We're going to build a driverless, battery-electric dump truck for contractors who run open pits, about 30 a year. Their benches are getting narrow, and a normal truck wastes minutes reversing to the shovel. Ours has to drive ahead, sideways and diagonally and turn on the spot. Going from straight to sideways at a standstill may take 10 s. It carries 158 t of loose rock (about 1.8 t/m³) and should weigh no more than 100 t empty. Keep it within 15.5 m long, 6 m wide running straight and 6.3 m high with the body down. The shovels can load over sides up to 5.7 m.

Laden, it must climb 8% ramps, reach 25 km/h on the flat, and cope with 200 mm of height difference between neighbouring wheels. A typical haul is 3 km with 100 m of climb, and I want six round trips before it needs energy. After that it should be hauling again in ten minutes. The pits have 800 V CCS2 chargers, 500 A each, and they stock 27.00R49 tyres on 19.50/4.0 rims, so use both. It should tip to 45° within 45 s. Expect mud, dust, flying rock and 40 °C. ISO 13333 applies to holding the body up and ISO 9533 to the alarms. People on the ground must be able to reach a stop on both flanks and at the back. A dead wheel drive or steering unit has to be exchanged within one shift.

This is premium equipment. Customers pay for tonnes moved and uptime, not for looks. We have a heavy plate and welding shop with brakes and rolls, milling, turning and grinding, and a paint hall. Foundries, forges, heat treaters, moulders, metal spinners, extruders and electronics assemblers are all within reach, and so are the usual drive and hydraulics suppliers.

# The design

**What the wheels have to carry**

The brief allows 258 t laden. My weight list is heading for 110 t empty, so I size at 268 t, or 2.63 MN. On six of the given tyres that is 45 t each, on eight it is 33.5 t. I take eight single wheels in four rows 2,900 apart, on a 4,280 track. Catalogues give this size about 27 t at 50 km/h, so the tyre maker still has to agree to that load at our speed.

Sideways travel needs every wheel to turn 90°, and diagonals need both directions. Turning on the spot needs atan(4,350/1,510) = 71° on the end rows and 44° on the middle rows. Axles with a steering linkage can't do this, so each wheel becomes a corner module with its own drive, steering and suspension.

**Where the steering axis goes**

The obvious place is a slewing ring above the tyre. The tyre's top is at 2,650, or 2,750 at full bump. Crown, ring and outrigger would take about 750 more and put the body's underside near 3.5 m. The tail posts would then end at about 5.8 m, above the shovel limit. I put a kingpost beside the wheel instead, 630 from the tyre's middle, and the ribs sit at 2,800.

The price is bending: 329 kN × 0.63 m = 207 kN m. A 280 rod, solid where it leaves the wheel's knuckle, sees 207 kN m / 2.16 × 10⁶ mm³ = 96 MPa standing level, and about twice that near the bump stop. Side and braking forces add to it, so its fatigue has to be worked out before release. The kingpost's two bushes are 557 apart, so each sees 370 kN, or 15 MPa on 360 × 68. The kingpost is also the cylinder of an oil-and-gas strut. About 280 kN of sprung load on the rod's 61,600 mm² gives 45 bar. The stroke is 100 up and 150 down.

At 90° the tyre reaches within 185 of the centre line. The frame therefore has to be a narrow spine with its underside at 2,120. The tyre passes 155 below the flange's edge at ride height, and 55 below it at full bump. Everything fixed beside a kingpost stays within 245 of its row, because the steered tyre begins at 260.

**Turning the wheel**

A hydraulic cylinder on a steering arm loses its lever toward the ends of a 180° swing. I use a toothed sector on the kingpost: module 16, 73 teeth to the full circle with 40 left, driven by a 13-tooth pinion. With a 180:1 slewing drive the ratio is 1,011:1. The motor's 68 N m becomes 69 kN m, and I count on 60 after losses. A standing laden tyre should ask 329 kN × 0.7 × about 0.2 m = 46 kN m, with the wheel motor rolling it round the kingpost. That patch lever is my assumption and needs a test. At 15°/s, 90° takes 6 s. The rod could turn freely in the kingpost, so two hinged torque links carry the steering torque down to the knuckle and follow the stroke.

A rock can hit the tyre harder than any motor should feel. A clutch in the drive slips at 100 kN m, which is 159 kN at the tyre, and encoders on the kingpost itself keep the true angle. The teeth run open under a hood, with a guard round the pinion and an automatic lubricator. A closed case would collect grit.

**Driving it**

An 8% ramp plus 2.5% rolling resistance is 276 kN, or 46 kN m a wheel. A 200 kW motor of 1,850 N m through a 32.6:1 planetary hub gives 58 kN m after losses. At 58 rpm the truck does 29 km/h. The motors are also the retarder, so charging stops at 90%.

One loaded run costs 73 kWh of lift and 55 of rolling, or 150 at 85% efficiency. The empty run down pays for itself. With auxiliaries I count 160 a trip, so six trips are 960 kWh. Eight 200 kWh packs give 1,120 between 90 and 20%.

A CCS2 plug at 800 V and 500 A gives 400 kW, which means four hours for a full charge. Ten minutes therefore means exchanging the battery. The packs fill 5.7 m³ and the whole spine encloses only 4.6, so they stand in a welded cage in the front housing. The cage drops on two pins and a quick connector, and two swing clamps hold it. It leaves through the roof with the body raised, because the canopy lies above.

**Body and hoist**

Inside, the body is 10.45 × 4.94 × 2.01 m, about 101 m³ level. The open tail loses some 9 to the slope of the rock, and 158 t needs 88. Payload on the floor is 30 kPa. Across 1,200 between ribs, 20 mm plate sees about 54 MPa, so the thickness is there for impact and wear. Floor, sides and ribs are 450 HB steel.

With the body down, the payload's moment is 1.55 MN × 4.55 m = 7.1 MN m, and the body adds about 1. Two three-stage cylinders of 220, 200 and 180 push at a 5.53 m lever and give 10.5 at 250 bar. The last stage takes over at 34°. There payload and body ask about 5.4 MN m, and 2 × 25,400 mm² × 250 bar × 5.13 m gives 6.5. The cylinders stand between the rails, midway between rows 2 and 3. The full stroke to 50° takes 290 l, or 36 s at 480 l/min. Two 80 pins lock the raised body and travel in the tow eyes.

**How it gets made**

At 30 a year no press die pays. The frame and body are mostly cut, folded and rolled plate, welded, with pin holes bored afterwards. Both flanges must open for the hoist, so the rails get 20 mm doublers there. The knuckle carries gearbox, motor, rod socket and link eye in one piece. At 240 a year it is a sand casting in 42CrMo4 with one core, milled and tempered. The sector's teeth are milled and induction-hardened. Hub covers are spun. Motors, hubs, slewing drives, hoist cylinders and most electronics are bought; the corner controllers are our own.

**Cables and hoses**

Inverters and corner controllers lie in two covered bays in the spine, and leads run in lanes beside them. At each wheel the motor's cables and hoses leave through the floor and hang in a loop long enough for the whole steering angle and stroke. Those of the steering drive and strut leave through the rail. At rated wheel power the battery gives about 2,160 A, so each of four cables a pole carries 540.

**Putting it together**

The spine is welded, bored and painted, then fitted with electrics, pumps and hoist. Modules are built on the bench and each is held by thirteen M36 bolts and two dowels. The wheels, battery, housing and chin follow, and the body comes last. The dowel holes are reamed through both plates together, so a spare module has to be reamed on the truck.

**Check against the brief**

- Payload 158 t: missed for now, at 106 t. Volume and hoist are enough for 158: 92 m³ before any heap against 88, and 6.5 MN m against 5.4 at the last stage. Spine fatigue is to be tested, and so is the tyre load, which is nearly a quarter above the catalogue's. Until the tyre maker approves 33.5 t a wheel, and twice that near the bump stop, the truck weighs itself by its strut pressures and refuses to drive off if any wheel carries more than 27 t once it has levelled. Of those 265 kN about 49 are unsprung, so the vehicle controllers' limit is 216 kN / 61,600 mm² = 35 bar in any strut. The payload is then 8 × 27 − 110 = 106 t at best, with the rock lying evenly. Friction in the struts' guides can hide part of the load, so the weighing is to be tested too.
- Empty mass 100 t: missed, at an estimated 110 t before the frame is lengthened as described below. I see no cheap way to take ten tonnes out: can you accept the heavier truck, or would you give up payload for a lighter frame and body?
- Size, 15.5 × 6 × 6.3 m at most: met, at 13.8 m long, 5.38 m wide over the dome sensors and 5.7 m high. While steering, the tyres swing out to about 6.3 m. Tipped, the truck stands 13.6 m high.
- Loading height, 5.7 m at most: met, 5.0 m at the sides, 5.11 at the tail posts and 5.5 at the canopy's cheeks, over the front 0.9 m.
- All directions, 10 s: the geometry allows it in 6 s; standing torque is to be tested.
- 8% ramp and 25 km/h: met, 58 kN m against 46, and 29 km/h.
- 200 mm between wheels: the stroke allows it, 100 up and 150 down. A wheel near its bump stop carries about twice its share, 67 t fully laden against the catalogue's 27. Unless the tyre maker approves that, the struts need softer gas springs. Tyre and levelling are to be tested.
- Six trips: met by calculation with new packs, 960 kWh against 1,120. Below 86% of their capacity they fall short, so ageing and auxiliaries have to be worked out.
- Ten-minute turnaround: to be tested. The crane, and a stand to charge the removed battery from a CCS2 plug, aren't in the model yet.
- 800 V CCS2 and the stock tyres: met for fit; the tyre load is still to be agreed.
- Tipping to 45° in 45 s: met, 50° in about 36 s. The rock's weight moves toward the rear rows meanwhile, and their wheel loads are still to be worked out.
- ISO 13333 and ISO 9533: lock pins and two horns are fitted; both are to be tested.
- Stops: met, at 1.76 m on the flanks and 1.60 m at the tail.
- Driverless running: not shown. Sensors and computers are fitted, but the software has to be written and the detection of people tested.
- Mud, dust, rock and 40 °C: to be tested, cable heating included.
- Module exchange in a shift: to be tested, reaming included.
- Cost: not costed.

The weakest point is the room between rows. Neighbouring tyres stand 250 apart and can be steered into each other. Only the controllers prevent that, and a burst tyre can hurt someone nearby, so safe steering is missed. A tyre's corner swings √(1,000² + 1,325²) = 1,660 round its kingpost, so the rows must stand 3,400 apart instead of 2,900, which makes the truck 15.3 m long. The end rows move out by 750 each and push the housing and the hinge along, so the spine, the body's ribs and the hoist's lever and stroke have to be worked out afresh. The longer frame's mass has to be worked out too, and comes off the 106 t.

The model that follows still has the closer rows. We won't release it for building until they are put right, the rod's fatigue is worked out, the tyre maker has answered on the load and you've answered on the empty mass, because either answer could change what we build.

design.py (build123d, millimetres) builds the pieces and their assembly, and ends with product, the parts list, where each made piece names the folder of its shop programs. Its other words: bodies: what moves as one, the first standing still; joins: how the copies of a body hold; joints: a tree, each at 0 in the pose drawn; stops: copies that meet at the end of a range; loops: pins that close a linkage; couples: gears, screws, belts and cables; rolls: how it runs on the floor; cables: drawn only; order: each copy with the way it comes from, and how far; show: about six seconds of the product at work; along: threaded on before the wire is fixed; carries: the load of its use; yearly: how many are made in a year; spec: the ratings, loads, sizes and flows of such a product; drives: what moves each axis; tools: tool points with their payload; tolerances: datums, sizes and fits that matter, by piece. Part 1 of 6:

FILE: design.py
"""Autonomous battery-electric mining dump truck on eight corner modules. The nose points to -y; +x is the truck's left."""
from math import acos, asin, atan2, cos, degrees, hypot, pi, radians, sin, sqrt, tan

from build123d import *


# ---------------------------------------------------------------- main sizes
LENGTH, HALF_WIDTH, HEIGHT = 13790, 2600, 5700
NOSE_Y = -7130
TAIL_Y = NOSE_Y + LENGTH
ROW_PITCH, TRACK = 2900, 4280
ROWS = [k * ROW_PITCH for k in (-1.5, -0.5, 0.5, 1.5)]
TYRE_R, TYRE_W, TREAD_BLOCKS, TREAD_DEPTH, GROOVE = 1325, 740, 38, 45, 28
RIM_SEAT_R, RIM_FLANGE_R, RIM_HALF = 622.5, 724, 330  # rim 19.50/4.0 x 49
WHEEL_OFFSET = 630  # from the kingpost to the tyre's middle
KINGPOST_X = TRACK / 2 - WHEEL_OFFSET
STEER, BUMP, DROOP, TIP = 90, 100, 150, 50  # ranges
CLEAR = {4: 4.5, 6: 6.6, 8: 9, 10: 11, 12: 13.5, 16: 17.5, 20: 22, 24: 26, 36: 39}  # ISO 273 medium
PITCH = {3: 0.5, 4: 0.7, 6: 1, 8: 1.25, 10: 1.5, 12: 1.75, 16: 2, 20: 2.5, 24: 3, 36: 4}  # ISO 261 coarse
FINE, STUD_HOLE, BUTTON_HOLE = 1.5, 16.5, 22.5  # M16 studs on lamps and cameras, M22 on switches (IEC 60947-5-1)
CENTRE_DEPTH = 7  # 60 degree centre holes
POINT = tan(radians(31))  # slope of the floor that a 118 degree drill leaves
SKIM, LEAD_IN = 0.5, 0.4  # ground off a plate where it mates, and off the end of a ground shaft
NIPPLE_THREAD, NIPPLE_DEPTH, GREASE_D = 16, 11, 6  # DIN 71412 M16 x 1.5

# ---------------------------------------------------------------- frame
FRAME_LOW, FRAME_TOP, FLANGE_T, WEB_T, WEB_X = 2120, 2780, 30, 25, 305
WEB_LOW, WEB_TOP, SLOT_W = FRAME_LOW + FLANGE_T, FRAME_TOP - FLANGE_T, WEB_T + 1
FRAME_MID = (FRAME_LOW + FRAME_TOP) / 2
FRAME_FRONT, FRAME_REAR, TOP_REAR = -6900, 6100, 5650
BOTTOM_HALF, TOP_HALF, STUB_X, STUB_HALF, CROSS_Y = 350, 420, 500, 190, 150
CROSS_T, CROSS_OUT, LAP_Z = 40, CROSS_Y + WEB_T, 2350  # the slots of rail and cross web meet at this height
CROSS_SLOT_W, HOIST_BAY_HALF = CROSS_T + 1, ROW_PITCH / 2 - CROSS_OUT
HOIST_WAY_R, RAIL_DOUBLER_T, HORN_Y, HORN_TOE = 180, 20, 1100, 15
PAD_T, PAD_HALF, PAD_LOW, PAD_ROW = 60 - SKIM, 245, 2030, 205
SIDE_BOLTS = [(s * PAD_ROW, z) for z in (2260, 2345, 2560, 2665) for s in (-1, 1)]
BELLY_BOLTS = [(k * 90, 2085) for k in range(-2, 3)]  # with the side bolts they keep the joint shut to 1500 kN m
MODULE_DOWELS = [(s * PAD_ROW, FRAME_MID) for s in (-1, 1)]
DOWEL_D, DOWEL_L = 40, 120  # reamed through both plates once they are bolted; they share the joint's twist when the wheel stands across
LANE_X = 205  # cables and hoses run beside the bays, through windows in the cross webs
LANE_WINDOW = [(140, 2260, 50), (270, 2260, 30), (270, LAP_Z, 100), (300, FRAME_MID, 30), (300, 2720, 30), (190, 2720, 30), (140, FRAME_MID, 100)]
BAYS, BAY_L, BAY_W, COVER_T = (-ROW_PITCH, ROW_PITCH), 1880, 400, 6
BAY_X, INVERTER_Y, CONTROLLER_Y, INVERTER_L, INVERTER_FEET = 105, 620, 190, 490, 530
BAY_HATCH_L, BAY_HATCH_R = BAY_L - 2 * INVERTER_Y, 100  # a hatch over each pair of inverters; the bridge between them keeps the spine a closed box
BAY_SCREWS = [(s * 215, k * INVERTER_Y) for k in (-1, 0, 1) for s in (-1, 1)]
SPINE_DRAINS, SPINE_DRAIN_D = [(0, y) for y in ROWS + [bay + s * 1230 for bay in BAYS for s in (-1, 1)]], 30  # between each row's cross webs, and at both ends of each bay
DROP_X, DROP_D, HEAD_WAY_D = 170, 200, 140  # the motor cables leave the spine through its floor, the head's through the rail
DROP_WAYS = [(16, 72), (36, 40), (24, 4), (24, -26), (10, -52)]  # diameter and place: brake hose, motor cable, coolant flow and return, signal lead
HINGE_Y, HINGE_Z, HINGE_PIN_D, BUSH_D, LUG_X, LUG_T, EAR_T, BOSS_R = 5750, 2590, 140, 160, 500, 80, 40, 130
HINGE_FLANGE_D, HINGE_FLANGE_T, HINGE_FLOAT = 200, 7, 5  # the gap takes up what welding leaves between body and frame, and is shimmed
EAR_GAP = LUG_T + 2 * (HINGE_FLANGE_T + HINGE_FLOAT)
EAR_XS = (LUG_X + (LUG_T - EAR_GAP) / 2 - EAR_T, LUG_X + (LUG_T + EAR_GAP) / 2)
LOCK_PIN_D, LUG_LOCK, TOW_EYE = 80, (-310, -240), (245, -360)  # two pins lock the raised body (ISO 13333); they travel in the tow eyes
EAR_LOCK = tuple(Vector(LUG_LOCK).rotate(Axis.Z, -TIP))[:2]
TAIL_TUBE_Z, TAIL_TUBE_D, TAIL_TUBE_WALL, TAIL_TUBE_HALF = 2310, 245, 25, 650
PANEL_W, PANEL_H, PANEL_T, TAIL_BUTTON_Z = 160, 600, 4, 1600
HOIST_X, HOIST_LOW, HOIST_TOP, HOIST_PIN_D, HANGER_X, HANGER_T = 155, (0, 780), (220, 2875), 110, 290, 40
HOIST_L = hypot(HOIST_TOP[0] - HOIST_LOW[0], HOIST_TOP[1] - HOIST_LOW[1])
HOIST_LEAN = degrees(atan2(HOIST_TOP[0] - HOIST_LOW[0], HOIST_TOP[1] - HOIST_LOW[1]))
HOIST_FOOT, SIDE_LUG_DROP, MIDDLE_LUG_DROP = HOIST_LOW[1] - 185, 90, 200
STAGE_D, STAGE_STROKE, EYE_W = (220, 200, 180), 1580, 250  # an eye floats 10 each way on its pin
PIN_FLANGE, PIN_FLANGE_T, PIN_SCREW_OUT = 32, 15, 18  # a pin's flange and screw circle stand so far beyond its radius
REST_X, REST_T, DOWN_SWITCH_X = 325, 20, 150
BEAM, BEAM_WALL, BEAM_HALF, BEAM_YS = 160, 10, 2480, (-3950, -4650, -5400, -6000, -6700)
DECK_T, END_CAP_T, FOOT_T = 12, 5, 10
DECK_TOP = FRAME_TOP + BEAM + DECK_T
RISER_Y, RISER = -6350, (500, 400)  # cables and hoses go down from the deck into the spine here
FEED_X, COOLANT_Y, BYPASS_YS, BYPASS_Z, RAIL_WAY = 570, -5850, (-800, 950), 2500, (420, 200)
BEAM_WAY_X, BEAM_WAY_D = 45, 50  # the battery's coolant hoses pass through the deck beams
LAMP_HOLES, LAMP_HOLE_D = [(x, -6840) for x in (-1100, 1100, 700)], 90  # the last is for the charging cables
POST, POST_WALL, RAIL_WALL, POST_X, POST_YS, ROOF_RAIL_Y = 100, 6, 8, 1950, (-4640, -6000), (-6200, -4104)
DECK_POSTS = [(s * POST_X, y) for s in (-1, 1) for y in POST_YS]

# ---------------------------------------------------------------- corner module, x outboard from the kingpost
HEAD_LOW, HEAD_TOP, HEAD_T, HEAD_R, HEAD_HALF, HEAD_WALL = 2150, 2775, 70 - SKIM, 235, 205, 25
HEAD_IN = KINGPOST_X - STUB_X - 2 * PAD_T
TUBE_D, TUBE_WALL = 430, 22
POST_D, BEARING_SEAT, BEARING_L, BEARING_FLANGE_D, BEARING_FLANGE_T, END_FLOAT, BUSH_PRESS = 360, 380, 68, 410, 12, 0.5, 0.08
BUSH_PLAY = 0.15  # bore E7: a bush closes as it is pressed in, and its shaft is chromed
POST_FOOT, POST_HEAD = 2000, HEAD_TOP + BEARING_FLANGE_T + END_FLOAT
BORE_D, LAND_D, CORD, RING_CHAMFER = 300, 284, 3.55, 4.8  # an O-ring lies in the chamfer at each end of the bore
POST_BOLT_R, POST_BOLTS, POST_THREAD = 166, 20, 36
GLAND_R, GLAND_T, GUIDE_L, GUIDE_OUT, SEAL_W, WIPER_D, WIPER_W = 218, 40 - SKIM, 120, 6, 15, 295, 8
STRUT_LID_R, STRUT_LID_T, LID_SPIGOT, PORT_D = 198, 42, 8, 60  # port ISO 6149 M60 x 2
ROD_D, ROD_PLAY, ROD_FOOT, ROD_HEAD, POCKET_D, POCKET_L = 280, 0.1, 1460, 2560, 180, 350
PISTON_D, PISTON_L, PISTON_SPIGOT, PISTON_BOLT_R, BAND_R, BAND_Z, BAND_L = 296, 102, 30, 115, 145, 9, 85
PROBE_D, PROBE_END, PROBE_WAY, MAGNET_D, MAGNET_T = 10, 2470, 30, 40, 8
MODULE, PRESSURE_ANGLE, SECTOR_TEETH, PINION_TEETH, SHIFT, BACKLASH = 16, 20, 73, 13, 0.4, 1  # when the clutch slips, the teeth bear 300 MPa at the root and 1250 on the flank
SECTOR_GEAR, PINION_GEAR = (SECTOR_TEETH, -SHIFT), (PINION_TEETH, SHIFT)
TEETH_LEFT = 40
SECTOR_HALF = TEETH_LEFT * 180 / SECTOR_TEETH
SECTOR_T, SECTOR_HUB_R, GEAR_SCREW_R, PINION_T, PINION_RECESS = 120, 225, 198, 116, 24
SECTOR_TOP, PINION_Z = POST_FOOT + SECTOR_T, POST_FOOT + (SECTOR_T - PINION_T) / 2
RIM_IN, HOOD_R, HOOD_T, HOOD_SCREW_R = 500, 632, 5, 525
STOP_SEAT, STOP_Y, STOP_T, STOP_FACE, STOP_CLEAR = 75, 400, 80, 25, 10
GUARD_HALF, GUARD_FLOOR, GUARD_T, GUARD_ENDS, GUARD_TONGUE = 150, 1990, 5, (-885, -625), 70
DRIVE_X = -MODULE * (SECTOR_TEETH + PINION_TEETH) / 2
DRIVE_D, DRIVE_PILOT, DRIVE_BOLT_R, DRIVE_BOLT_COUNT, DRIVE_SHAFT_D, STEER_RATIO = 290, 200, 122, 12, 100, 180
SPLINE, SPLINE_PLAY, SPLINE_TIP_PLAY = (10, 82, 92, 12), 0.03, 0.25  # ISO 14, centred on its small diameter; the shaft's tips are a11
CLUTCH_Z, CLUTCH_L, CLUTCH_DISCS, CLUTCH_R, CLUTCH_DISC_R = 90, 110, 5, 123, 135
ACCUMULATOR_X, ACCUMULATOR_D, ACCUMULATOR_FEET, ACCUMULATOR_HEAD = -380, 270, 170, 180
CAP_R, CAP_H, CAP_T, CAP_SCREW_R, SWIVEL_R, SWIVEL_SCREW_R, SWIVEL_H = 210, 85, 3, 225, 70, 84, 65
LINK_X, LINK_TOP, LINK_LOW, LINK_L, LINK_T, LINK_SLOT = -285, 1945, 1615, 360, 90, 140
TONGUE_W, SLEEVE_L, SLEEVE_D, THRUST_D, THRUST_T, FORK_T, LINK_PIN_D = 254, 100, 60, 86, 5, 70 - SKIM, 50
FORK_GAP = TONGUE_W + 2 * THRUST_T + 0.4
LINK_LUG_T = FORK_T - 0.2  # welded lugs leave the link twice the play of a one-piece fork
LINK_THREAD, LINK_NUT_T, LINK_OUTLET = 45, 12, -180
LINK_FLARE, SHOULDER_R, RELIEF_R, RELIEF_IN = 40, 30, 20, 14  # one leg of a fork takes the whole steering force
LINK_HOLDS, LINK_HOLD_D = [(x, s * 60) for x in (80, 170) for s in (-1, 1)], 8  # they hold a link on the mill
LINK_SLOPE = degrees(asin((LINK_TOP - LINK_LOW) / 2 / LINK_L))
KNEE = (LINK_X - LINK_L * cos(radians(LINK_SLOPE)), 0, (LINK_TOP + LINK_LOW) / 2)
CASING_X, CASING_R, CASING_PILOT_R, CASING_BOLT_R, CASING_BOLTS, PILOT_L = 200, 470, 410, 440, 20, 7
MOTOR_FACE, MOTOR_END, MOTOR_R, MOTOR_PILOT_R, MOTOR_BOLT_R, MOTOR_BOLTS = -210, -880, 220, 190, 238, 6
MOTOR_FLANGE_R, MOTOR_FLANGE_T, MOTOR_FLAT, TERMINAL_X, TERMINAL_DROP = 260, 22, 230, -365, 290
KNUCKLE_RING, KNUCKLE_PLATE, DRUM_R, DRUM_END_R, DRUM_WALL, DRUM_END_T, DRAFT = 10, 55, 325, 262, 28, 40, 1.5
TOWER_R, TOWER_H, LEDGE_R, LEDGE_T, SEAT_T, DRUM_HOLE_D = 190, POST_FOOT - GLAND_T - BUMP - TYRE_R, 100, 25, 30, 70
SOCKET_D = ROD_D - ROD_PLAY - 0.09  # shrunk on the rod, with retaining compound
BRAKE_PORT = tuple(Vector(225, 0).rotate(Axis.Z, -60))[:2]
HUB_R, HUB_FACE, HUB_END, WHEEL_BOLT_R, WHEEL_BOLTS, DISC_T = 340, 505, 570, 380, 24, 30
SUN_R, PLANET_R, FIRST_RATIO = 84, 110, 9
PLANET_ORBIT = SUN_R + PLANET_R + 0.5
HUB_COVER_R, HUB_COVER_T, HUB_SCREW_R, HUB_SCREWS = 292, 3, 323, 4
LOW_COVER_H, DEEP_COVER_H = 80, 335
BOX_L, BOX_W, BOX_H, BOX_WALL, BOX_FLOOR, BOX_FEET, LID_T = 180, 140, 44, 12, 8, 200, 5
GASKET_W, GASKET_T, REBATE = 4, 3, 2
BOARD_L, BOARD_W, BOARD_R, BOARD_T, BOARD_Z = 150, 110, 5, 1.6, 14
BOARD_SCREWS = [(a * 49, b * 69) for a in (-1, 1) for b in (-1, 1)]
LID_SCREWS = [(a * 63, b * 83) for a in (-1, 1) for b in (-1, 1)]
GLAND_X, GLAND_D, PLUG_H = (-35, 0, 35), 16, 9  # a socket on the board stands under each cable gland

# ---------------------------------------------------------------- dump body
BODY_FRONT, SIDE_X, FLOOR_Z, SEAM_Z, SIDE_TOP = -3790, 2480, 2970, 3410, 5000
FLOOR_HALF, FLOOR_T, BILGE_T, SIDE_T, BILGE_R = 1960, 20, 16, 12, 420  # plate thicknesses
RIB_X, RIB_Z, RIB_R, RIB_W, RIB_T = 2585, FRAME_TOP + REST_T, 600, 450, 10
RIB_SHIFT, RIB_SPREAD = 220, 825
DOUBLED_RIBS, DOUBLER_L, DOUBLER_T = (2, 3, 6), 3800, 12  # the ribs that carry hoist and hinge
DIAPHRAGM_H, DIAPHRAGM_T, DIAPHRAGM_XS = 140, 15, [a * REST_X + b * 45 for a in (-1, 1) for b in (-1, 1)]  # two stand in a rib over each rubber pad
RIB_YS = [-3160] + [row + RIB_SHIFT + s * RIB_SPREAD for row in ROWS[1:] for s in (-1, 1)]
UPPER_POST_YS = [RIB_YS[k] for k in (0, 2, 5, 6)]
BELT_LOW, BELT_TOP, RAIL_LOW, RAIL_TOP, CHANNEL_T, CHANNEL_R = 3890, 4175, 4645, 4880, 8, 20
TAIL_RIB_Y = 6090
TAIL_POST_TOP, TAIL_POST_LEAN, POST_CAP_T, POST_CAP_OUT = 5100, 260, 12, 12
TAB_H, TAB_W, TAB_T = 140, 70, 20
CHEEK_REAR, CHEEK_T = -2930, 10
CHEEK_FRONT = [(-3830, RAIL_LOW), (-3855, 4910), (-4080, 5200), (-5000, 5450), (-5185, 5650)]
CHEEK_BACK = [(-3820, 5530), (-3175, 5400), (CHEEK_REAR, 5020), (CHEEK_REAR, RAIL_LOW)]
WALL_T, WALL_TOP, BROW = 12, 4900, (-4490, 5280)
LIP_Y, LIP_H, CANOPY_REAR, CANOPY_SLOPE, CANOPY_T = -6045, 230, -4530, 5.5, 8
CANOPY_RIB_XS, CANOPY_RIB_T = [k * 885 for k in range(-2, 3)], 20
RAMP_Y, RAMP_RISE, RAMP_T, GUSSET_T = 5100, 400, 16, 25
STRIP_L, STRIP_W, STRIP_T, STRIP_ANGLE, STRIP_X = 1900, 200, 12, 20, 970
STRIP_YS = [-2900 + k * 1050 for k in range(8)]
HOOK_YS, HOOK_W, HOOK_R, HOOK_SHANK, HOOK_TIP = (-1760, 4330), 20, 30, 110, 55

# ---------------------------------------------------------------- front housing
SKIN, SKIN_R, FACET_X, WING_SWEEP = 4, 8, 1340, 12
NOTCH_Z, CREASE_Z, ROOF_Z, BROW_LEAN, CHEEK_LEAN = 2120, 3520, 4900, 28, 26
CHEEK_IN, CHEEK_OUT_Z = (1570, 1590), 1670
HOUSING_REAR = -4100
SIDE_EDGE = [(HOUSING_REAR, ROOF_Z), (HOUSING_REAR, 3790), (-5030, 3790), (-5440, 2920), (-6260, 1720)]
BAND_LOW, BAND_HIGH, BAND_REAR, STRIP_LOW, STRIP_HIGH, STRIP_REAR, GLASS_T = 3925, 4560, (-4830, -4440), 3225, 3425, (-5930, -5810), 6
BAR_L, BAR_W, BAR_PITCH, BAR_T, BAR_Z = 1250, 38, 62, 8, 4070
LAMP_X, LAMP_Z, LAMP_L, LAMP_H, LAMP_SCOOP, LAMP_DEPTH, LENS_T, AMBER_OUT, AMBER_D = 2200, 1915, 500, 200, 90, 45, 25, 100, 100
DOOR_LOW, DOOR_T, DOOR_WAY = 2920, 3, ((-6140, 3185), (1240, 350))  # the service opening behind it
DOOR_SCREWS = [(-6815, 2975), (-6150, 2975), (-5490, 2975), (-6815, 3180), (-5740, 3392), (-5330, 3392)]
NOSE_CAMERA_Z, CORNER_CAMERA, MARKER = 4750, (-6400, 1790), (-4475, 3590)
SKIRT_Y, SKIRT_TOP = (-5300, -3875), 3850
SHELF_Z, SHELF_T, STAND_H, STAND_L, STAND_W, STAND_SPLAY = 3950, 6, 294, 250, 80, 60  # the sensors look out above the light bars
SILL_SCREWS, SILL_HOLE = [(s * x, y) for x, y in ((600, -6960), (1700, -6890)) for s in (-1, 1)], 12  # ISO 273 coarse
ROOF_SCREWS = [(s * POST_X, y) for y in (-6100, -5500, -4900, -4300) for s in (-1, 1)]
AERIALS = [(s * 1100, -6280) for s in (-1, 1)]
LIDARS = [(0, -6540, 0), (-2520, -5600, -90), (2520, -5600, 90)]  # x, y, turn
CAMERAS = [(s * 1900, -6440, s * WING_SWEEP) for s in (-1, 1)]
CLEAT_L, CLEAT_W, CLEAT_T, LAMP_EAR_T = 180, 30, 12, 6  # lamps and radar are screwed from inside, each to two tapped cleats welded behind its panel
CLEAT_HOLES, CLEAT_OFF, RADAR, FOG_LAMP = [(0, s * 70) for s in (-1, 1)], 20, (460, 190, 70), (240, 60, 50)
CHIN_T, CHIN_HALF, CHIN_REAR = 10, 1450, -6100
CHIN_LINE = [(-7050, FRAME_LOW - CHIN_T), (-6550, 1120), (-6120, 820)]
GRILLE_W, GRILLE_H, GRILLE_S, GRILLE_T, SLATS = 1500, 920, 540, 6, 8
GRILLE_SCREWS = [(s * (GRILLE_W / 2 + 20), GRILLE_S + k * 400) for k in (-1, 0, 1) for s in (-1, 1)]
FOG_X, FOG_S, STATUS_LAMP = 1140, 110, (-600, 195)
CHIN_ISOLATORS, CHIN_LIDAR, INLET, INLET_D = [(s * 930, 620) for s in (-1, 1)], (-1170, 800), (1170, 800), 110  # across, and down the face
INLET_SCREWS = [(a * 70, b * 70) for a in (-1, 1) for b in (-1, 1)]
STAYS, STAY_FOOT_T, STAY_FEET = [(s * 1330, BEAM_YS[-1]) for s in (-1, 1)], 25, 160  # the chin's ends hang from the front deck beam
CHIN_BOLTS = [(s * 250, y) for y in (-6780, -6650, -6150) for s in (-1, 1)]
COOLER_Y, COOLER_FEET, RADIATOR, OIL_COOLER = -6380, 280, (330, 860), (-450, 620)  # x, width
STOP_BUTTON = (-6300, 1760)  # on each flank, ahead of the tyres' sweep

# ---------------------------------------------------------------- battery and power units
CAGE_Y, CAGE_L, CAGE_W, CAGE_BASE, CAGE_SHELF, CAGE_SHELF_T, CAGE_COVER = -5125, 3700, 1500, 15, 3900, 12, 12
CAGE_POSTS = [(a * (CAGE_L - POST) / 2, b * (CAGE_W - POST) / 2) for a in (-1, 0, 1) for b in (-1, 1)]
PACK, PACK_XS, PACK_FEET, PACK_ACROSS, MANAGER_ACROSS, THICK_FOOT = (740, 1200, 800), (-1370, -600, 600, 1370), 1250, 640, 320, 12
SHELF_HOLE, SHELF_WAY = (120, 420), (200, 180)
COUPLER_W, COUPLER_L, COUPLER_FEET, PLUG_FEET, DRAIN_D = 300, 340, 360, 410, 12
CAGE_PINS, CAGE_PIN_D = [(s * 985, -s * 690) for s in (-1, 1)], 60
LOCK_X, LOCK_FEET, LOCK_ACROSS = CAGE_L / 2 + 85, 210, 56
LOCK_PAD_W, LOCK_PAD_T, LOCK_PAD_Y = 120, 30, (-5450, -4700)  # it bridges two deck beams
UNIT_Y, UNIT_FEET, FRAME_SENSORS = -6400, 540, [(x, -6020) for x in (1500, 1620)]
CHILLER_Y, CHILLER, CHILLER_NOTCH = -4215, (2400, 200, 1500), 200
UNIT_XS = {"Pump": (-2185, -765), "Valve block": (-420,), "Power box": (640,), "Converter": (1100, 1250), "Service battery": (1440, 1640),
           "Vehicle controller": (1820, 1940), "Autonomy computer": (2100,), "Safety controller": (2260,)}
UNIT_ACROSS = {"Pump": 300, "Valve block": 220, "Power box": 660}  # the heavy units have two screws in each foot
TANK_X, TANK_Y, TANK_L, TANK_W, TANK_H, TANK_T = -1475, -6350, 820, 790, 970, 4  # 600 l: the hoist takes 290, the loaded struts 125
TANK_SCREWS = [(a * 250, b * (TANK_W / 2 + 20)) for a in (-1, 1) for b in (-1, 1)]
SUCTION_Y, SUCTION_Z, SUCTION_D, SUCTION_WALL, SUCTION_L = UNIT_Y - TANK_Y, 70, 76, 6, 45
HOSE_WALL, CLIP_W, PUMP_W = 7, 20, 380
FILTER_OFFSET, FILTER_D, FILTER_RING_T, FILTER_SCREWS = 240, 140, 12, [(0, -85), (0, 85)]
BOTTLE, BOTTLE_FEET, NOZZLE_X, EARTH = (2230, -5680), 300, 1000, (640, -6030)
HEADER, HEADER_W, HEADER_H = (-BOTTLE[0], BOTTLE[1]), 260, 300
TAIL_SENSOR_Y, REAR_FEET, TIP_SENSOR = 6020, 100, (100, 290)
NOSE_HORN, TAIL_HORN_Z = (480, -6700), 1900  # inside the chin, and on the tail panel

LOW = (Align.CENTER, Align.CENTER, Align.MIN)
FLIP = Rot(180, 0, 0)


# ================================================================ sketches that many pieces share
def outline(*points, plane=Plane.XY):
    """A closed outline through (x, y) corners; (x, y, r) rounds that corner."""
    with BuildSketch(plane) as sketch:
        Polygon(*[p[:2] for p in points], align=None)
        for x, y, radius in [p for p in points if len(p) == 3]:
            fillet(sketch.vertices().sort_by_distance((x, y, 0))[0], radius)
    return sketch.sketch


def half_section(*points):
    """The (radius, z) outline of a round piece."""
    return outline(*points, plane=Plane.XZ)


def symmetric(*points):
    """The whole of an outline that is given for x > 0."""
    return [*points, *[(-p[0], *p[1:]) for p in reversed(points)]]


def centre_hole(z, way):
    """The corners of a centre hole in an end face at z, from its point to its mouth."""
    return [(0, z + way * CENTRE_DEPTH), (CENTRE_DEPTH * tan(radians(30)), z)]


def ring_of(radius, count, start=0):
    return [(radius * cos(radians(start + 360 * k / count)), radius * sin(radians(start + 360 * k / count))) for k in range(count)]


def polar(radius, angle):
    """A point so many degrees from -x, which is inboard on a module."""
    return -radius * cos(radians(angle)), radius * sin(radians(angle))


def drill(points, d, z=0, depth=None):
    """Holes along z: right through, or down from z."""
    with Locations(*[(x, y, z) for x, y in points]):
        if depth:
            Cylinder(d / 2, depth, align=(Align.CENTER, Align.CENTER, Align.MAX), mode=Mode.SUBTRACT)
        else:
            Hole(d / 2)


def tap(points, d, z, depth):
    """Holes drilled through at the core size, and tapped down from z."""
    drill(points, round(d - PITCH[d], 1))
    drill(points, d, z, depth)


def blind_tap(points, d, z, depth, way=-1):
    """Blind holes, tapped down or up from z; the drill goes three pitches further."""
    for size, length in ((round(d - PITCH[d], 1), depth + 3 * PITCH[d]), (d, depth)):
        drill(points, size, z + length * (way > 0), length)


def lead_in(d, z, way=-1):
    """A chamfer at the mouth of a bore on the z axis, which runs down or up from z."""
    revolve(half_section((0, z), (d / 2 + 1, z), (d / 2, z + way), (0, z + way)), Axis.Z, mode=Mode.SUBTRACT)


def grease_way(top, outlet, d):
    """From a nipple in a pin's head at z = top down into its bush, and out to its side."""
    drill([(0, 0)], NIPPLE_THREAD - FINE, top, top - outlet + GREASE_D)
    drill([(0, 0)], NIPPLE_THREAD, top, NIPPLE_DEPTH)
    with Locations(Plane.YZ.shift_origin((0, 0, outlet))):
        Cylinder(GREASE_D / 2, d, align=LOW, mode=Mode.SUBTRACT)


def bend_radii(stations, r):
    """The inside radius at each station, from one for all bends or one for each."""
    return [0, *(r if isinstance(r, tuple) else [r] * (len(stations) - 2)), 0]


def flats(stations, t, r):
    """The flats of a plate that is folded about lines along x: each one's plane, its length and the bend after it.
    Stations are (y, z, x0, x1) on one face; the metal lies to their left. r is the inside radius."""
    corners = [Vector(0, y, z) for y, z, *_ in stations]
    ways = [(b - a).normalized() for a, b in zip(corners, corners[1:])]
    bends = [0, *[degrees(atan2(a.cross(b).X, a.dot(b))) for a, b in zip(ways, ways[1:])], 0]
    backs = [(inside + t if bend > 0 else inside) * tan(radians(abs(bend) / 2)) for bend, inside in zip(bends, bend_radii(stations, r))]
    return [(Plane(corners[k] + way * backs[k], x_dir=(1, 0, 0), z_dir=Vector(1, 0, 0).cross(way)),
             (corners[k + 1] - corners[k]).length - backs[k] - backs[k + 1], bends[k + 1]) for k, way in enumerate(ways)]


def folded(stations, t, r):
    with BuildPart() as plate:
        for (plane, length, bend), (_, _, a0, a1), (_, _, b0, b1), inside in zip(flats(stations, t, r), stations, stations[1:], bend_radii(stations, r)[1:]):
            extrude(outline((a0, 0), (a1, 0), (b1, length), (b0, length), plane=plane), t, dir=plane.z_dir)
            if bend:
                edge = Plane(plane.from_local_coords((0, length, 0)), x_dir=(1, 0, 0), z_dir=-plane.y_dir)
                hinge = Axis(plane.from_local_coords((0, length, inside + t if bend > 0 else -inside)), (bend / abs(bend), 0, 0))
                revolve(outline((b0, 0), (b1, 0), (b1, t), (b0, t), plane=edge), hinge, abs(bend))
    return plate.part


def straight(points, length):
    """Stations of a folded section of even length."""
    return [(y, z, -length / 2, length / 2) for y, z in points]


def square_tube(size, wall, length):
    with BuildPart() as tube:
        with BuildSketch():
            RectangleRounded(size, size, 2 * wall)
            RectangleRounded(size - 2 * wall, size - 2 * wall, wall, mode=Mode.SUBTRACT)
        extrude(amount=length)
    return tube.part


def tip_radius(teeth, shift):
    return MODULE * (teeth / 2 + shift + 1)


def tooth_gap(teeth, shift, stock=0):
    """The gap on +x, as arcs (start, middle, end): down one involute flank, round the fully rounded root and up the other flank."""
    pitch_r, pressure, tip = MODULE * teeth / 2, radians(PRESSURE_ANGLE), tip_radius(teeth, shift)
    base = pitch_r * cos(pressure)
    foot = (pi / 2 - 2 * shift * tan(pressure)) / teeth + BACKLASH / 4 / pitch_r + pressure - tan(pressure)  # where a flank leaves the base circle
    flank = lambda roll: Vector(base, -base * roll - stock).rotate(Axis.Z, degrees(foot + roll))
    floor = lambda roll: base * (1 / cos(foot + roll) - tan(foot + roll) + roll)
    first = min((k / 1000 for k in range(500)), key=lambda roll: abs(floor(roll) - tip + 2.25 * MODULE))
    last = (sqrt(tip ** 2 - base ** 2) - stock) / base
    side = [flank(last + (first - last) * k / 6) for k in range(7)]
    points = [*side, Vector(floor(first) + stock, 0), *[Vector(point.X, -point.Y) for point in side[::-1]]]
    return [points[k:k + 3] for k in range(0, len(points) - 1, 2)]


def gear_outline(teeth, shift, stock=0):
    """An odd number of teeth, with a tooth on +x and a gap on -x."""
    arcs = tooth_gap(teeth, shift, stock)
    corner = arcs[0][0]
    with BuildLine() as pitch:
        for arc in arcs:
            ThreePointArc(*arc)
        RadiusArc(corner, arcs[-1][-1].rotate(Axis.Z, 360 / teeth), -corner.length)
    return Face(Wire([edge.rotate(Axis.Z, 360 * (k + 0.5) / teeth) for k in range(teeth) for edge in pitch.edges()]))


def spline_corners(play=0, tip_play=0):
    """Corners of the pinion's straight-sided spline."""
    count, inner, outer, width = SPLINE
    side, root, tip = width / 2 - play, inner / 2 - play, outer / 2 - tip_play
    tooth = [(sqrt(r ** 2 - side ** 2), s * side) for r, s in ((root, -1), (tip, -1), (tip, 1), (root, 1))]
    return [(x * c - y * s, x * s + y * c) for c, s in ring_of(1, count) for x, y in tooth]


def spun_section(radius, height, flange_r, hole_r, t, corner):
    """A flanged cup with its closed face down, inside at z = 0."""
    return half_section((hole_r, 0), (radius - t, 0, corner), (radius - t, height, 3 * t), (flange_r, height), (flange_r, height - t),
                        (radius, height - t, 2 * t), (radius, -t, corner + t), (hole_r, -t))


# ================================================================ frame
def spine_flange(half, rear):
    """The plan of a flange, with an outrigger stub for each module."""
    side = [(half, FRAME_FRONT)]
    for row in ROWS:
        side += [(half, row - STUB_HALF, 50), (STUB_X, row - STUB_HALF), (STUB_X, row + STUB_HALF), (half, row + STUB_HALF, 50)]
    return outline(*symmetric(*side, (half, rear)))


def bay_places(y):
    """Where a module's inverter or controller stands in the bays: x, y for each module."""
    return [(s * BAY_X, bay + end * y) for s in (-1, 1) for bay in BAYS for end in (-1, 1)]


def feet(places, spread, across=0):
    return [(x + dx, y + s * spread / 2) for x, y in places for dx in sorted({-across / 2, across / 2}) for s in (-1, 1)]


def pin_screws(d):
    return ring_of(d / 2 + PIN_SCREW_OUT, 3, 90)


def make_bottom_flange():
    with BuildPart() as part:
        with BuildSketch():
            add(spine_flange(BOTTOM_HALF, FRAME_REAR))
            with Locations((0, 220)):
                RectangleRounded(2 * HANGER_X, 980, HOIST_WAY_R, mode=Mode.SUBTRACT)
            with Locations(*[(s * DROP_X, row) for row in ROWS for s in (-1, 1)]):
                Circle(DROP_D / 2, mode=Mode.SUBTRACT)
            with Locations((0, COOLANT_Y)):
                RectangleRounded(420, 260, 40, mode=Mode.SUBTRACT)
        extrude(amount=FLANGE_T)
        drill(feet(bay_places(INVERTER_Y), INVERTER_FEET) + feet(bay_places(CONTROLLER_Y), BOX_FEET), 10)
        drill([(s * REAR_FEET, TAIL_SENSOR_Y) for s in (-1, 1)], 10)
        drill([(0, TAIL_SENSOR_Y)], 20)  # the leads of the tail's button and horn
        drill(SPINE_DRAINS, SPINE_DRAIN_D)
        drill(CHIN_BOLTS, 16)
        drill([(x, y) for x, y in COOLER_SCREWS if abs(x) < BOTTOM_HALF], CLEAR[12])  # room for the screws' tips
    return part.part


DOWN_SWITCHES = [(s * DOWN_SWITCH_X, RIB_YS[2]) for s in (-1, 1)]


def make_top_flange():
    with BuildPart() as part:
        with BuildSketch():
            add(spine_flange(TOP_HALF, TOP_REAR))
            Rectangle(2 * STUB_X, ROWS[-1] - ROWS[0])  # full width beside the hatches and the hoist
            with Locations((0, 380)):
                RectangleRounded(2 * HANGER_X, 1200, HOIST_WAY_R, mode=Mode.SUBTRACT)
            with Locations(*[(0, bay + s * INVERTER_Y) for bay in BAYS for s in (-1, 1)]):
                RectangleRounded(BAY_W, BAY_HATCH_L, BAY_HATCH_R, mode=Mode.SUBTRACT)
            with Locations((0, RISER_Y)):
                RectangleRounded(*RISER, 60, mode=Mode.SUBTRACT)
        extrude(amount=FLANGE_T)
        drill([(x, bay + y) for bay in BAYS for x, y in BAY_SCREWS], 10)
        drill(DOWN_SWITCHES, 12)
    return part.part


def make_rail():
    """A side of the spine, in (y, z); the cross webs drop into its slots."""
    with BuildPart() as part:
        with BuildSketch():
            add(outline((FRAME_FRONT, WEB_LOW), (FRAME_REAR, WEB_LOW), (FRAME_REAR, HINGE_Z - 190), (TOP_REAR, WEB_TOP), (FRAME_FRONT, WEB_TOP)))
            with Locations(*[(row + s * (CROSS_OUT - CROSS_T + CROSS_SLOT_W / 2), WEB_TOP) for row in ROWS for s in (-1, 1)]):
                Rectangle(CROSS_SLOT_W, 2 * (WEB_TOP - LAP_Z), mode=Mode.SUBTRACT)
            with Locations((HINGE_Y, TAIL_TUBE_Z)):
                Circle(TAIL_TUBE_D / 2, mode=Mode.SUBTRACT)
            with Locations((RISER_Y, FRAME_MID), *[(y, BYPASS_Z) for y in BYPASS_YS]):
                SlotOverall(*RAIL_WAY, mode=Mode.SUBTRACT)
            with Locations(*[(row, FRAME_MID) for row in ROWS]):
                Circle(HEAD_WAY_D / 2, mode=Mode.SUBTRACT)
        extrude(amount=WEB_T)
    return part.part


def make_rail_doubler():
    """On the rail's outside, where both flanges are open for the hoist and the rails alone carry the spine's twist; it is welded all round."""
    with BuildPart() as part:
        with BuildSketch():
            add(outline(*symmetric((HOIST_BAY_HALF, WEB_LOW), (HOIST_BAY_HALF, WEB_TOP))))
            with Locations(*[(y, BYPASS_Z) for y in BYPASS_YS]):
                SlotOverall(*RAIL_WAY, mode=Mode.SUBTRACT)
        extrude(amount=RAIL_DOUBLER_T)
    return part.part


def make_cross_web():
    with BuildPart() as part:
        with BuildSketch():
            add(outline(*symmetric((STUB_X, WEB_LOW), (STUB_X, WEB_TOP))))
            with Locations(*[(s * (WEB_X + SLOT_W / 2), WEB_LOW) for s in (-1, 1)]):
                Rectangle(SLOT_W, 2 * (LAP_Z - WEB_LOW), mode=Mode.SUBTRACT)
            for s in (-1, 1):
                add(outline(*[(s * x, z, r) for x, z, r in LANE_WINDOW][::s]), mode=Mode.SUBTRACT)
        extrude(amount=CROSS_T)
    return part.part


def joint_plate(side_d, belly_d):
    """It narrows at its foot, where the steered tyre passes."""
    with BuildPart() as part:
        with BuildSketch():
            add(outline(*symmetric((PAD_HALF - 20, PAD_LOW, 20), (PAD_HALF, PAD_LOW + 200), (PAD_HALF, FRAME_TOP, 20))))
            with Locations((0, FRAME_MID)):
                RectangleRounded(200, 300, 60, mode=Mode.SUBTRACT)
        extrude(amount=PAD_T)
        drill(SIDE_BOLTS, side_d)
        drill(BELLY_BOLTS, belly_d)
        drill(MODULE_DOWELS, DOWEL_D)
    return part.part


def make_module_pad():
    return joint_plate(36, CLEAR[36])


def make_keel():
    """Between the hoist cylinders: it carries the middle of their lower pin, and is notched for the body's middle lug."""
    end, (y, z) = HOIST_BAY_HALF, HOIST_TOP
    notch = [(y + dy, *rest) for dy, *rest in symmetric((140, z - MIDDLE_LUG_DROP - 25, 100), (340, WEB_TOP))]
    with BuildPart() as part:
        with BuildSketch():
            add(outline((-end, WEB_LOW), (-150, WEB_LOW, 100), (-150, HOIST_FOOT, 100), (150, HOIST_FOOT, 100), (500, WEB_LOW, 200), (end, WEB_LOW),
                        (end, WEB_TOP), *notch[1::-1], *notch[:1:-1], (-end, WEB_TOP)))
        extrude(amount=HANGER_T)
        drill([HOIST_LOW], HOIST_PIN_D)
    return part.part


def make_hanger():
    """Its horns run out beyond the hoist's opening, so that no weld ends where the flange works hardest."""
    with BuildPart() as part:
        extrude(outline(*symmetric((130, HOIST_FOOT, 100), (390, FRAME_LOW - 70, 200), (HORN_Y, FRAME_LOW - HORN_TOE), (HORN_Y, FRAME_LOW))), HANGER_T)
        drill([HOIST_LOW], HOIST_PIN_D)
        drill([(HOIST_LOW[0] + y, HOIST_LOW[1] + z) for y, z in pin_screws(HOIST_PIN_D)], 12)
    return part.part


def make_tail_tube():
    with BuildPart() as part:
        with BuildSketch():
            Circle(TAIL_TUBE_D / 2)
            Circle(TAIL_TUBE_D / 2 - TAIL_TUBE_WALL, mode=Mode.SUBTRACT)
        extrude(amount=2 * TAIL_TUBE_HALF)
    return part.part


def make_tube_cap():
    with BuildPart() as part:
        Cylinder(TAIL_TUBE_D / 2 - 5, END_CAP_T, align=LOW)
    return part.part


KEEPER = pin_screws(LOCK_PIN_D)[0]


def make_hinge_ear():
    """About the hinge; the eye in its nose takes the raised body's lock pin, the one at its foot a tow shackle."""
    drop, (y, z) = TAIL_TUBE_Z - HINGE_Z, EAR_LOCK
    with BuildPart() as part:
        with BuildSketch():
            add(outline((y - 90, z + 90, 85), (y - 90, z - 70, 85), (-175, drop - 175, 150), (340, drop - 175, 90), (340, drop + 10, 80), (175, drop + 130), (BOSS_R, BOSS_R, 120)))
            with Locations((0, drop)):
                Circle(TAIL_TUBE_D / 2, mode=Mode.SUBTRACT)
        extrude(amount=EAR_T)
        drill([(0, 0)], HINGE_PIN_D)
        drill([EAR_LOCK, TOW_EYE], LOCK_PIN_D)
        drill(pin_screws(HINGE_PIN_D) + [(a + KEEPER[0], b + KEEPER[1]) for a, b in (EAR_LOCK, TOW_EYE)], 12)
        lead_in(HINGE_PIN_D, EAR_T)
        lead_in(HINGE_PIN_D, 0, 1)
    return part.part


def make_ear_stay():
    """From the rail to the inner ear's nose: it takes the locked body's weight off the tail tube."""
    with BuildPart() as part:
        extrude(outline((WEB_X + WEB_T, TAIL_TUBE_Z + 20), (EAR_XS[0], TAIL_TUBE_Z + 20), (EAR_XS[0], WEB_TOP - 10), (WEB_X + WEB_T, WEB_TOP - 10)), WEB_T)
    return part.part


EARS_W = EAR_GAP + 2 * EAR_T
LOCK_PIN_L, LOCK_FLANGE_R = EARS_W + 25, LOCK_PIN_D / 2 + PIN_FLANGE
LOCK_PIN_OUTSIDE = [(LOCK_PIN_D / 2 - 8, -LOCK_PIN_L), (LOCK_PIN_D / 2 - 1, 20 - LOCK_PIN_L), (LOCK_PIN_D / 2 - 1, 0), (LOCK_FLANGE_R, 0), (LOCK_FLANGE_R, PIN_FLANGE_T - 1),
                    (LOCK_FLANGE_R - 1, PIN_FLANGE_T)]


def make_lock_pin():
    """One screw keeps it in either eye."""
    with BuildPart() as part:
        revolve(half_section((0, -LOCK_PIN_L), *LOCK_PIN_OUTSIDE, (0, PIN_FLANGE_T)), Axis.Z)
        drill([KEEPER], CLEAR[12])
    return part.part


TAIL_PANEL = straight([(-PANEL_W / 2, PANEL_W / 2), (-PANEL_W / 2, 0), (PANEL_W / 2, 0), (PANEL_W / 2, PANEL_W / 2)], PANEL_H), PANEL_T, 8


def make_tail_panel():
    """It hangs from the spine's end, and brings the tail's stop button within reach."""
    with BuildPart() as part:
        add(folded(*TAIL_PANEL))
        for z, d in ((TAIL_BUTTON_Z, BUTTON_HOLE), (TAIL_HORN_Z, STUD_HOLE)):
            drill([(z - FRAME_LOW + PANEL_H / 2, 0)], d)
    return part.part


def make_bay_cover():
    with BuildPart() as part:
        with BuildSketch():
            RectangleRounded(BAY_W + 60, BAY_L + 60, 30)
        extrude(amount=COVER_T)
        drill(BAY_SCREWS, CLEAR[10])
    return part.part


def make_body_pad():
    with BuildPart() as part:
        with BuildSketch():
            RectangleRounded(170, 400, 15)
        extrude(amount=REST_T)
    return part.part


def make_deck_beam():
    with BuildPart() as part:
        add(square_tube(BEAM, BEAM_WALL, 2 * BEAM_HALF))
        with Locations(*[Plane.YZ.shift_origin((0, 0, BEAM_HALF + s * BEAM_WAY_X)) for s in (-1, 1)]):
            Hole(BEAM_WAY_D / 2)
    return part.part


def make_chin_stay():
    return square_tube(POST, POST_WALL, FRAME_TOP - FRAME_LOW - STAY_FOOT_T)


def make_stay_foot():
    with BuildPart() as part:
        with BuildSketch():
            RectangleRounded(POST + 30, STAY_FEET + 50, 15)
        extrude(amount=STAY_FOOT_T)
        drill(feet([(0, 0)], STAY_FEET), 16)
    return part.part


def square_cap(size, wall):
    """It stands back from the tube's faces, to leave room for the bead."""
    with BuildPart() as part:
        with BuildSketch():
            RectangleRounded(size - wall, size - wall, 1.5 * wall)
        extrude(amount=END_CAP_T)
    return part.part


def make_beam_cap():
    return square_cap(BEAM, BEAM_WALL)


def make_rail_cap():
    return square_cap(POST, RAIL_WALL)


def nose_y(x, z):
    """The outer face of the nose."""
    lean = max(z - CREASE_Z, 0) * tan(radians(BROW_LEAN)) + max(NOTCH_Z - z, 0) * tan(radians(CHEEK_LEAN))
    return NOSE_Y + lean + max(abs(x) - FACET_X, 0) * tan(radians(WING_SWEEP))


def nose_plan(z, inside, half):
    """The nose at height z, so far inside its outer face, out to x = half."""
    return [(FACET_X, nose_y(0, z) + inside), (half, nose_y(half, z) + inside)]


UNIT_SCREWS = [*[screw for name, xs in UNIT_XS.items() for screw in feet([(x, UNIT_Y) for x in xs], UNIT_FEET, UNIT_ACROSS.get(name, 0))],
               *[(TANK_X + x, TANK_Y + y) for x, y in TANK_SCREWS], *feet([BOTTLE, HEADER], BOTTLE_FEET)]
CHILLER_SCREWS = [(a * (CHILLER[0] / 2 + 20), b * 60) for a in (-1, 1) for b in (-1, 1)]
COUPLER_SCREWS = [(s * COUPLER_FEET / 2, 0) for s in (-1, 1)]


def make_deck():
    with BuildPart() as part:
        with BuildSketch():
            add(outline(*symmetric(*nose_plan(DECK_TOP, 40, BEAM_HALF), (BEAM_HALF, BEAM_YS[0] + BEAM / 2))))
            with Locations((0, RISER_Y)):
                RectangleRounded(*RISER, 60, mode=Mode.SUBTRACT)
            with Locations((FEED_X, RISER_Y)):
                SlotOverall(340, 100, mode=Mode.SUBTRACT)
            with Locations((0, CHILLER_Y - 15)):
                RectangleRounded(CHILLER_NOTCH - 30, 110, 30, mode=Mode.SUBTRACT)
            with Locations(*DECK_POSTS):
                RectangleRounded(POST, POST, 2 * POST_WALL, mode=Mode.SUBTRACT)
            with Locations((0, CAGE_Y)):
                RectangleRounded(COUPLER_W + 20, COUPLER_L + 20, 20, mode=Mode.SUBTRACT)
            with Locations(*LAMP_HOLES):
                Circle(LAMP_HOLE_D / 2, mode=Mode.SUBTRACT)
        extrude(amount=DECK_T)
        drill([*UNIT_SCREWS, *[(x, CHILLER_Y + y) for x, y in CHILLER_SCREWS], EARTH], 10)
        drill(FRAME_SENSORS, 12)
        drill([(x, CAGE_Y + y) for x, y in CAGE_PINS], 30.5)
        drill([(x, CAGE_Y) for x, _ in COUPLER_SCREWS], CLEAR[10])
        drill(SILL_SCREWS, SILL_HOLE)
    return part.part


def make_lock_pad():
    with BuildPart() as part:
        with BuildSketch():
            with Locations((0, sum(LOCK_PAD_Y) / 2 - CAGE_Y)):
                RectangleRounded(LOCK_PAD_W, LOCK_PAD_Y[1] - LOCK_PAD_Y[0], 20)
        extrude(amount=LOCK_PAD_T)
        drill(feet([(0, 0)], LOCK_FEET, LOCK_ACROSS), 16)
    return part.part


def make_deck_post():
    return square_tube(POST, POST_WALL, ROOF_Z - SKIN - POST - DECK_TOP + DECK_T)


RAIL_SCREWS = [ROOF_RAIL_Y[1] - y for x, y in ROOF_SCREWS if x > 0]


def make_roof_rail():
    with BuildPart() as part:
        add(square_tube(POST, RAIL_WALL, ROOF_RAIL_Y[1] - ROOF_RAIL_Y[0]))
        with Locations(Plane.XZ.offset(-POST / 2)):
            with Locations(*[(0, z) for z in RAIL_SCREWS]):
                Cylinder(4, RAIL_WALL, align=LOW, mode=Mode.SUBTRACT)
    return part.part


def make_roof_tie():
    with BuildPart() as part:
        add(square_tube(POST, POST_WALL, 2 * POST_X - POST))
        with Locations(Plane.XZ.offset(POST / 2 - POST_WALL)):
            with Locations(*[(0, POST_X - POST / 2 + s * NOZZLE_X) for s in (-1, 1)]):
                Cylinder(4, POST_WALL, align=LOW, mode=Mode.SUBTRACT)  # for the fire nozzles
    return part.part


def pin_profile(d, length):
    """A flanged pin, its flange above z = 0."""
    r, flange = (d - 0.25) / 2, d / 2 + PIN_FLANGE
    return [(r - 3, -length), (r, -length + 8), (r, 0), (flange, 0), (flange, PIN_FLANGE_T - 1), (flange - 1, PIN_FLANGE_T)]


HINGE_PIN_L, HOIST_PIN_L = EARS_W + 10, 2 * (HANGER_X + HANGER_T) + 10


def flanged_pin(d, length, tip):
    with BuildPart() as part:
        revolve(half_section(*tip, *pin_profile(d, length), (0, PIN_FLANGE_T)), Axis.Z)
        drill(pin_screws(d), CLEAR[12])
    return part.part


HINGE_MIDDLE = -EARS_W / 2


def make_hinge_pin():
    with BuildPart() as part:
        add(flanged_pin(HINGE_PIN_D, HINGE_PIN_L, [(0, -HINGE_PIN_L)]))
        grease_way(PIN_FLANGE_T, HINGE_MIDDLE, HINGE_PIN_D)
    return part.part


def make_hoist_pin():
    return flanged_pin(HOIST_PIN_D, HOIST_PIN_L, centre_hole(-HOIST_PIN_L, 1))

def bush_profile(outer, length, flange_d, flange_t):
    """A flanged bush from its tip, which is pressed in, to its flange below z = 0."""
    r = (outer + BUSH_PRESS) / 2
    return [(r - 1, length), (r, length - 2), (r, 0), (flange_d / 2, 0), (flange_d / 2, -flange_t)]


def flanged_bush(bore, outer, length, flange_d, flange_t):
    r = bore / 2
    with BuildPart() as part:
        revolve(half_section(*bush_profile(outer, length, flange_d, flange_t), (r + 1, -flange_t), (r, 1 - flange_t), (r, length - 1), (r + 1, length)), Axis.Z)
    return part.part


HINGE_BUSH = HINGE_PIN_D, BUSH_D, LUG_T, HINGE_FLANGE_D, HINGE_FLANGE_T


def make_hinge_bush():
    return flanged_bush(*HINGE_BUSH)


def make_hinge_shim():
    """Chosen on assembly, 0 to 10 thick, to leave the body its end float."""
    return plain_ring(HINGE_PIN_D + 0.5, HINGE_FLANGE_D, HINGE_FLOAT - END_FLOAT)


def hoist_eye(z):
    with Locations(Plane.YZ.shift_origin((0, 0, z))):
        Cylinder(88, EYE_W)
        Hole(HOIST_PIN_D / 2)


def make_hoist_barrel():
    """Bought: three-stage telescopic cylinder with its load-holding valve."""
    with BuildPart() as part:
        revolve(half_section((0, 60), (100, 60), (125, 100), (125, HOIST_L - 170), (STAGE_D[0] / 2, HOIST_L - 170), (STAGE_D[0] / 2, 110), (0, 110)), Axis.Z)
        with Locations((0, -150, 260)):
            Box(120, 70, 160)
        hoist_eye(0)
    return part.part


def hoist_stage(k):
    outer, inner, foot, top = STAGE_D[k] / 2 - 0.05, STAGE_D[k + 1] / 2, 110 + 20 * k, HOIST_L - 150 + 20 * k
    with BuildPart() as part:
        revolve(half_section((30, foot), (outer, foot), (outer, top), (inner, top), (inner, foot + 20), (30, foot + 20)), Axis.Z)
    return part.part


def make_first_stage():
    return hoist_stage(0)


def make_second_stage():
    return hoist_stage(1)


def make_hoist_rod():
    r = STAGE_D[2] / 2 - 0.05
    with BuildPart() as part:
        revolve(half_section((r - 15, 150), (r, 150), (r, HOIST_L - 110), (60, HOIST_L - 40), (0, HOIST_L - 40), (0, HOIST_L - 150), (r - 15, HOIST_L - 150)), Axis.Z)
        hoist_eye(HOIST_L)
    return part.part


# ================================================================ corner module: head
def make_head_flange():
    return joint_plate(CLEAR[36], 36)


def head_plan():
    with BuildSketch() as plan:
        Circle(HEAD_R)
        Rectangle(HEAD_IN, 2 * HEAD_HALF, align=(Align.MAX, Align.CENTER))
    return plan.sketch


DRIVE_RING = ring_of(DRIVE_BOLT_R, DRIVE_BOLT_COUNT, 180 / DRIVE_BOLT_COUNT)
DRIVE_BOLTS = [(DRIVE_X + x, y) for x, y in DRIVE_RING]
CAP_SCREWS, SWIVEL_SCREWS, ROOF_THREAD = ring_of(CAP_SCREW_R, 4, 45), ring_of(SWIVEL_SCREW_R, 2, 90), 20
ACCUMULATOR_SCREWS = [(ACCUMULATOR_X, s * ACCUMULATOR_FEET) for s in (-1, 1)]
GUARD_SCREWS = [(x, s * (GUARD_HALF + 32)) for x in (GUARD_ENDS[0] + 40, GUARD_ENDS[1] - 40) for s in (-1, 1)]


def make_head_floor():
    with BuildPart() as part:
        with BuildSketch():
            add(head_plan())
            with Locations((ACCUMULATOR_X, 0)):
                Circle(ACCUMULATOR_D / 2, mode=Mode.SUBTRACT)
        extrude(amount=HEAD_T)
        drill([(0, 0)], BEARING_SEAT)
        drill([(DRIVE_X, 0)], DRIVE_PILOT)
        drill(DRIVE_BOLTS, CLEAR[20])
        lead_in(BEARING_SEAT, 0, 1)
        blind_tap(GUARD_SCREWS, 10, 0, ROOF_THREAD, 1)
    return part.part


def make_head_roof():
    with BuildPart() as part:
        with BuildSketch():
            add(head_plan())
            with Locations((ACCUMULATOR_X, 0)):
                Circle(ACCUMULATOR_D / 2 + 5, mode=Mode.SUBTRACT)
            with Locations((DRIVE_X, 0)):
                Circle(DRIVE_D / 2 + 5, mode=Mode.SUBTRACT)
            with Locations((-HEAD_IN, 0)):
                RectangleRounded(240, 200, 20, mode=Mode.SUBTRACT)
        extrude(amount=HEAD_T)
        drill([(0, 0)], BEARING_SEAT)
        lead_in(BEARING_SEAT, HEAD_T)
        tap(CAP_SCREWS, 8, HEAD_T, ROOF_THREAD)
        tap(ACCUMULATOR_SCREWS, 10, HEAD_T, ROOF_THREAD)
    return part.part


HEAD_INNER_H = HEAD_TOP - HEAD_LOW - 2 * HEAD_T


def make_head_tube():
    with BuildPart() as part:
        with BuildSketch():
            Circle(TUBE_D / 2)
            Circle(TUBE_D / 2 - TUBE_WALL, mode=Mode.SUBTRACT)
        extrude(amount=HEAD_INNER_H)
    return part.part


def make_head_side():
    meets_tube = -sqrt((TUBE_D / 2) ** 2 - CROSS_Y ** 2)
    with BuildPart() as part:
        extrude(outline((-HEAD_IN, 0), (meets_tube, 0), (meets_tube, HEAD_INNER_H), (-HEAD_IN, HEAD_INNER_H)), HEAD_WALL)
    return part.part


def taper_cone(bore, outer, width, cup):
    """Inner ring of a taper roller bearing, with its rollers; the large end on z = 0."""
    with BuildPart() as part:
        revolve(half_section((bore + 2, 0), (outer - 20, 0), (outer - 20, width - cup), (outer - 6.05, width - cup), (outer - 16.05, width), (bore, width), (bore, 2)), Axis.Z)
    return part.part


def taper_cup(outer, width, cup):
    with BuildPart() as part:
        revolve(half_section((outer - 6, width - cup), (outer, width - cup), (outer, width - 2), (outer - 2, width), (outer - 16, width)), Axis.Z)
    return part.part


def make_kingpost_bush():
    """Bought; steel with a PTFE fabric lining in its bore and on its flange, which carries the wheel's load."""
    return flanged_bush(POST_D + BUSH_PLAY, BEARING_SEAT, BEARING_L, BEARING_FLANGE_D, BEARING_FLANGE_T)


def plain_ring(inner, outer, width):
    with BuildPart() as part:
        Cylinder(outer / 2, width, align=LOW)
        Hole(inner / 2)
    return part.part


def make_kingpost_seal():
    """Bought V-ring, stretched over the spacer; its lip, drawn free, presses on the head's floor."""
    r, top = BEARING_FLANGE_D / 2, HEAD_LOW - SECTOR_TOP
    with BuildPart() as part:
        revolve(half_section((r, 0), (r + 12, 0), (r + 12, 12), (r + 6, 16), (r + 17, top - 2), (r + 15, top + 0.5), (r, 17)), Axis.Z)
    return part.part


CAP = CAP_R, CAP_H - CAP_T, HEAD_R, SWIVEL_R + 2, CAP_T, 6
SWIVEL_Z = HEAD_TOP + CAP_H - CAP_T  # its flange lies under the cap
SWIVEL_TOP, SWIVEL_FLANGE_T, LID_TOP = SWIVEL_H + CAP_T, 10, POST_HEAD + STRUT_LID_T
COLLAR_R, COLLAR_Z, COLLAR_T = 50, 2, 8


def make_kingpost_cap():
    with BuildPart() as part:
        revolve(spun_section(*CAP), Axis.Z)
        drill(CAP_SCREWS, CLEAR[8])
        drill(SWIVEL_SCREWS, CLEAR[6])
    return part.part


def make_swivel():
    """Bought: oil swivel with two absolute encoders and the stroke probe, which reads the magnet in the piston; its shaft has 2 of end float,
    and a collar on a PTFE thrust face holds the housing down against the oil."""
    roof, groove = SWIVEL_TOP - 10, COLLAR_Z + COLLAR_T + 2
    with BuildPart() as part:
        revolve(half_section((35, -SWIVEL_FLANGE_T), (SWIVEL_SCREW_R + 10, -SWIVEL_FLANGE_T), (SWIVEL_SCREW_R + 10, 0), (SWIVEL_R, 0), (SWIVEL_R, SWIVEL_TOP - 2), (SWIVEL_R - 2, SWIVEL_TOP),
                             (0, SWIVEL_TOP), (0, roof), (35, roof), (35, groove), (COLLAR_R + 1, groove), (COLLAR_R + 1, COLLAR_Z), (35, COLLAR_Z)), Axis.Z)
        drill(SWIVEL_SCREWS, 6)
        with Locations((0, 0, PROBE_END - SWIVEL_Z)):
            Cylinder(PROBE_D / 2, SWIVEL_Z + roof - PROBE_END, align=LOW)
    return part.part


PORT_THREAD = 24


def make_swivel_shaft():
    """Its stud, with a captive O-ring, is drawn into the lid by the hexagon."""
    top, collar = SWIVEL_Z + SWIVEL_TOP - 12 - LID_TOP, SWIVEL_Z + COLLAR_Z - LID_TOP
    with BuildPart() as part:
        revolve(half_section((0, -PORT_THREAD), (PORT_D / 2, -PORT_THREAD), (PORT_D / 2, 0), (34.95, 0), (34.95, top), (0, top)), Axis.Z)
        with Locations((0, 0, collar)):
            Cylinder(COLLAR_R, COLLAR_T, align=LOW)
        with BuildSketch():
            RegularPolygon(40, 6, major_radius=False)
        extrude(amount=15)
        drill([(0, 0)], 40)
    return part.part


def make_sensor_magnet():
    return plain_ring(24, MAGNET_D - 0.1, MAGNET_T)
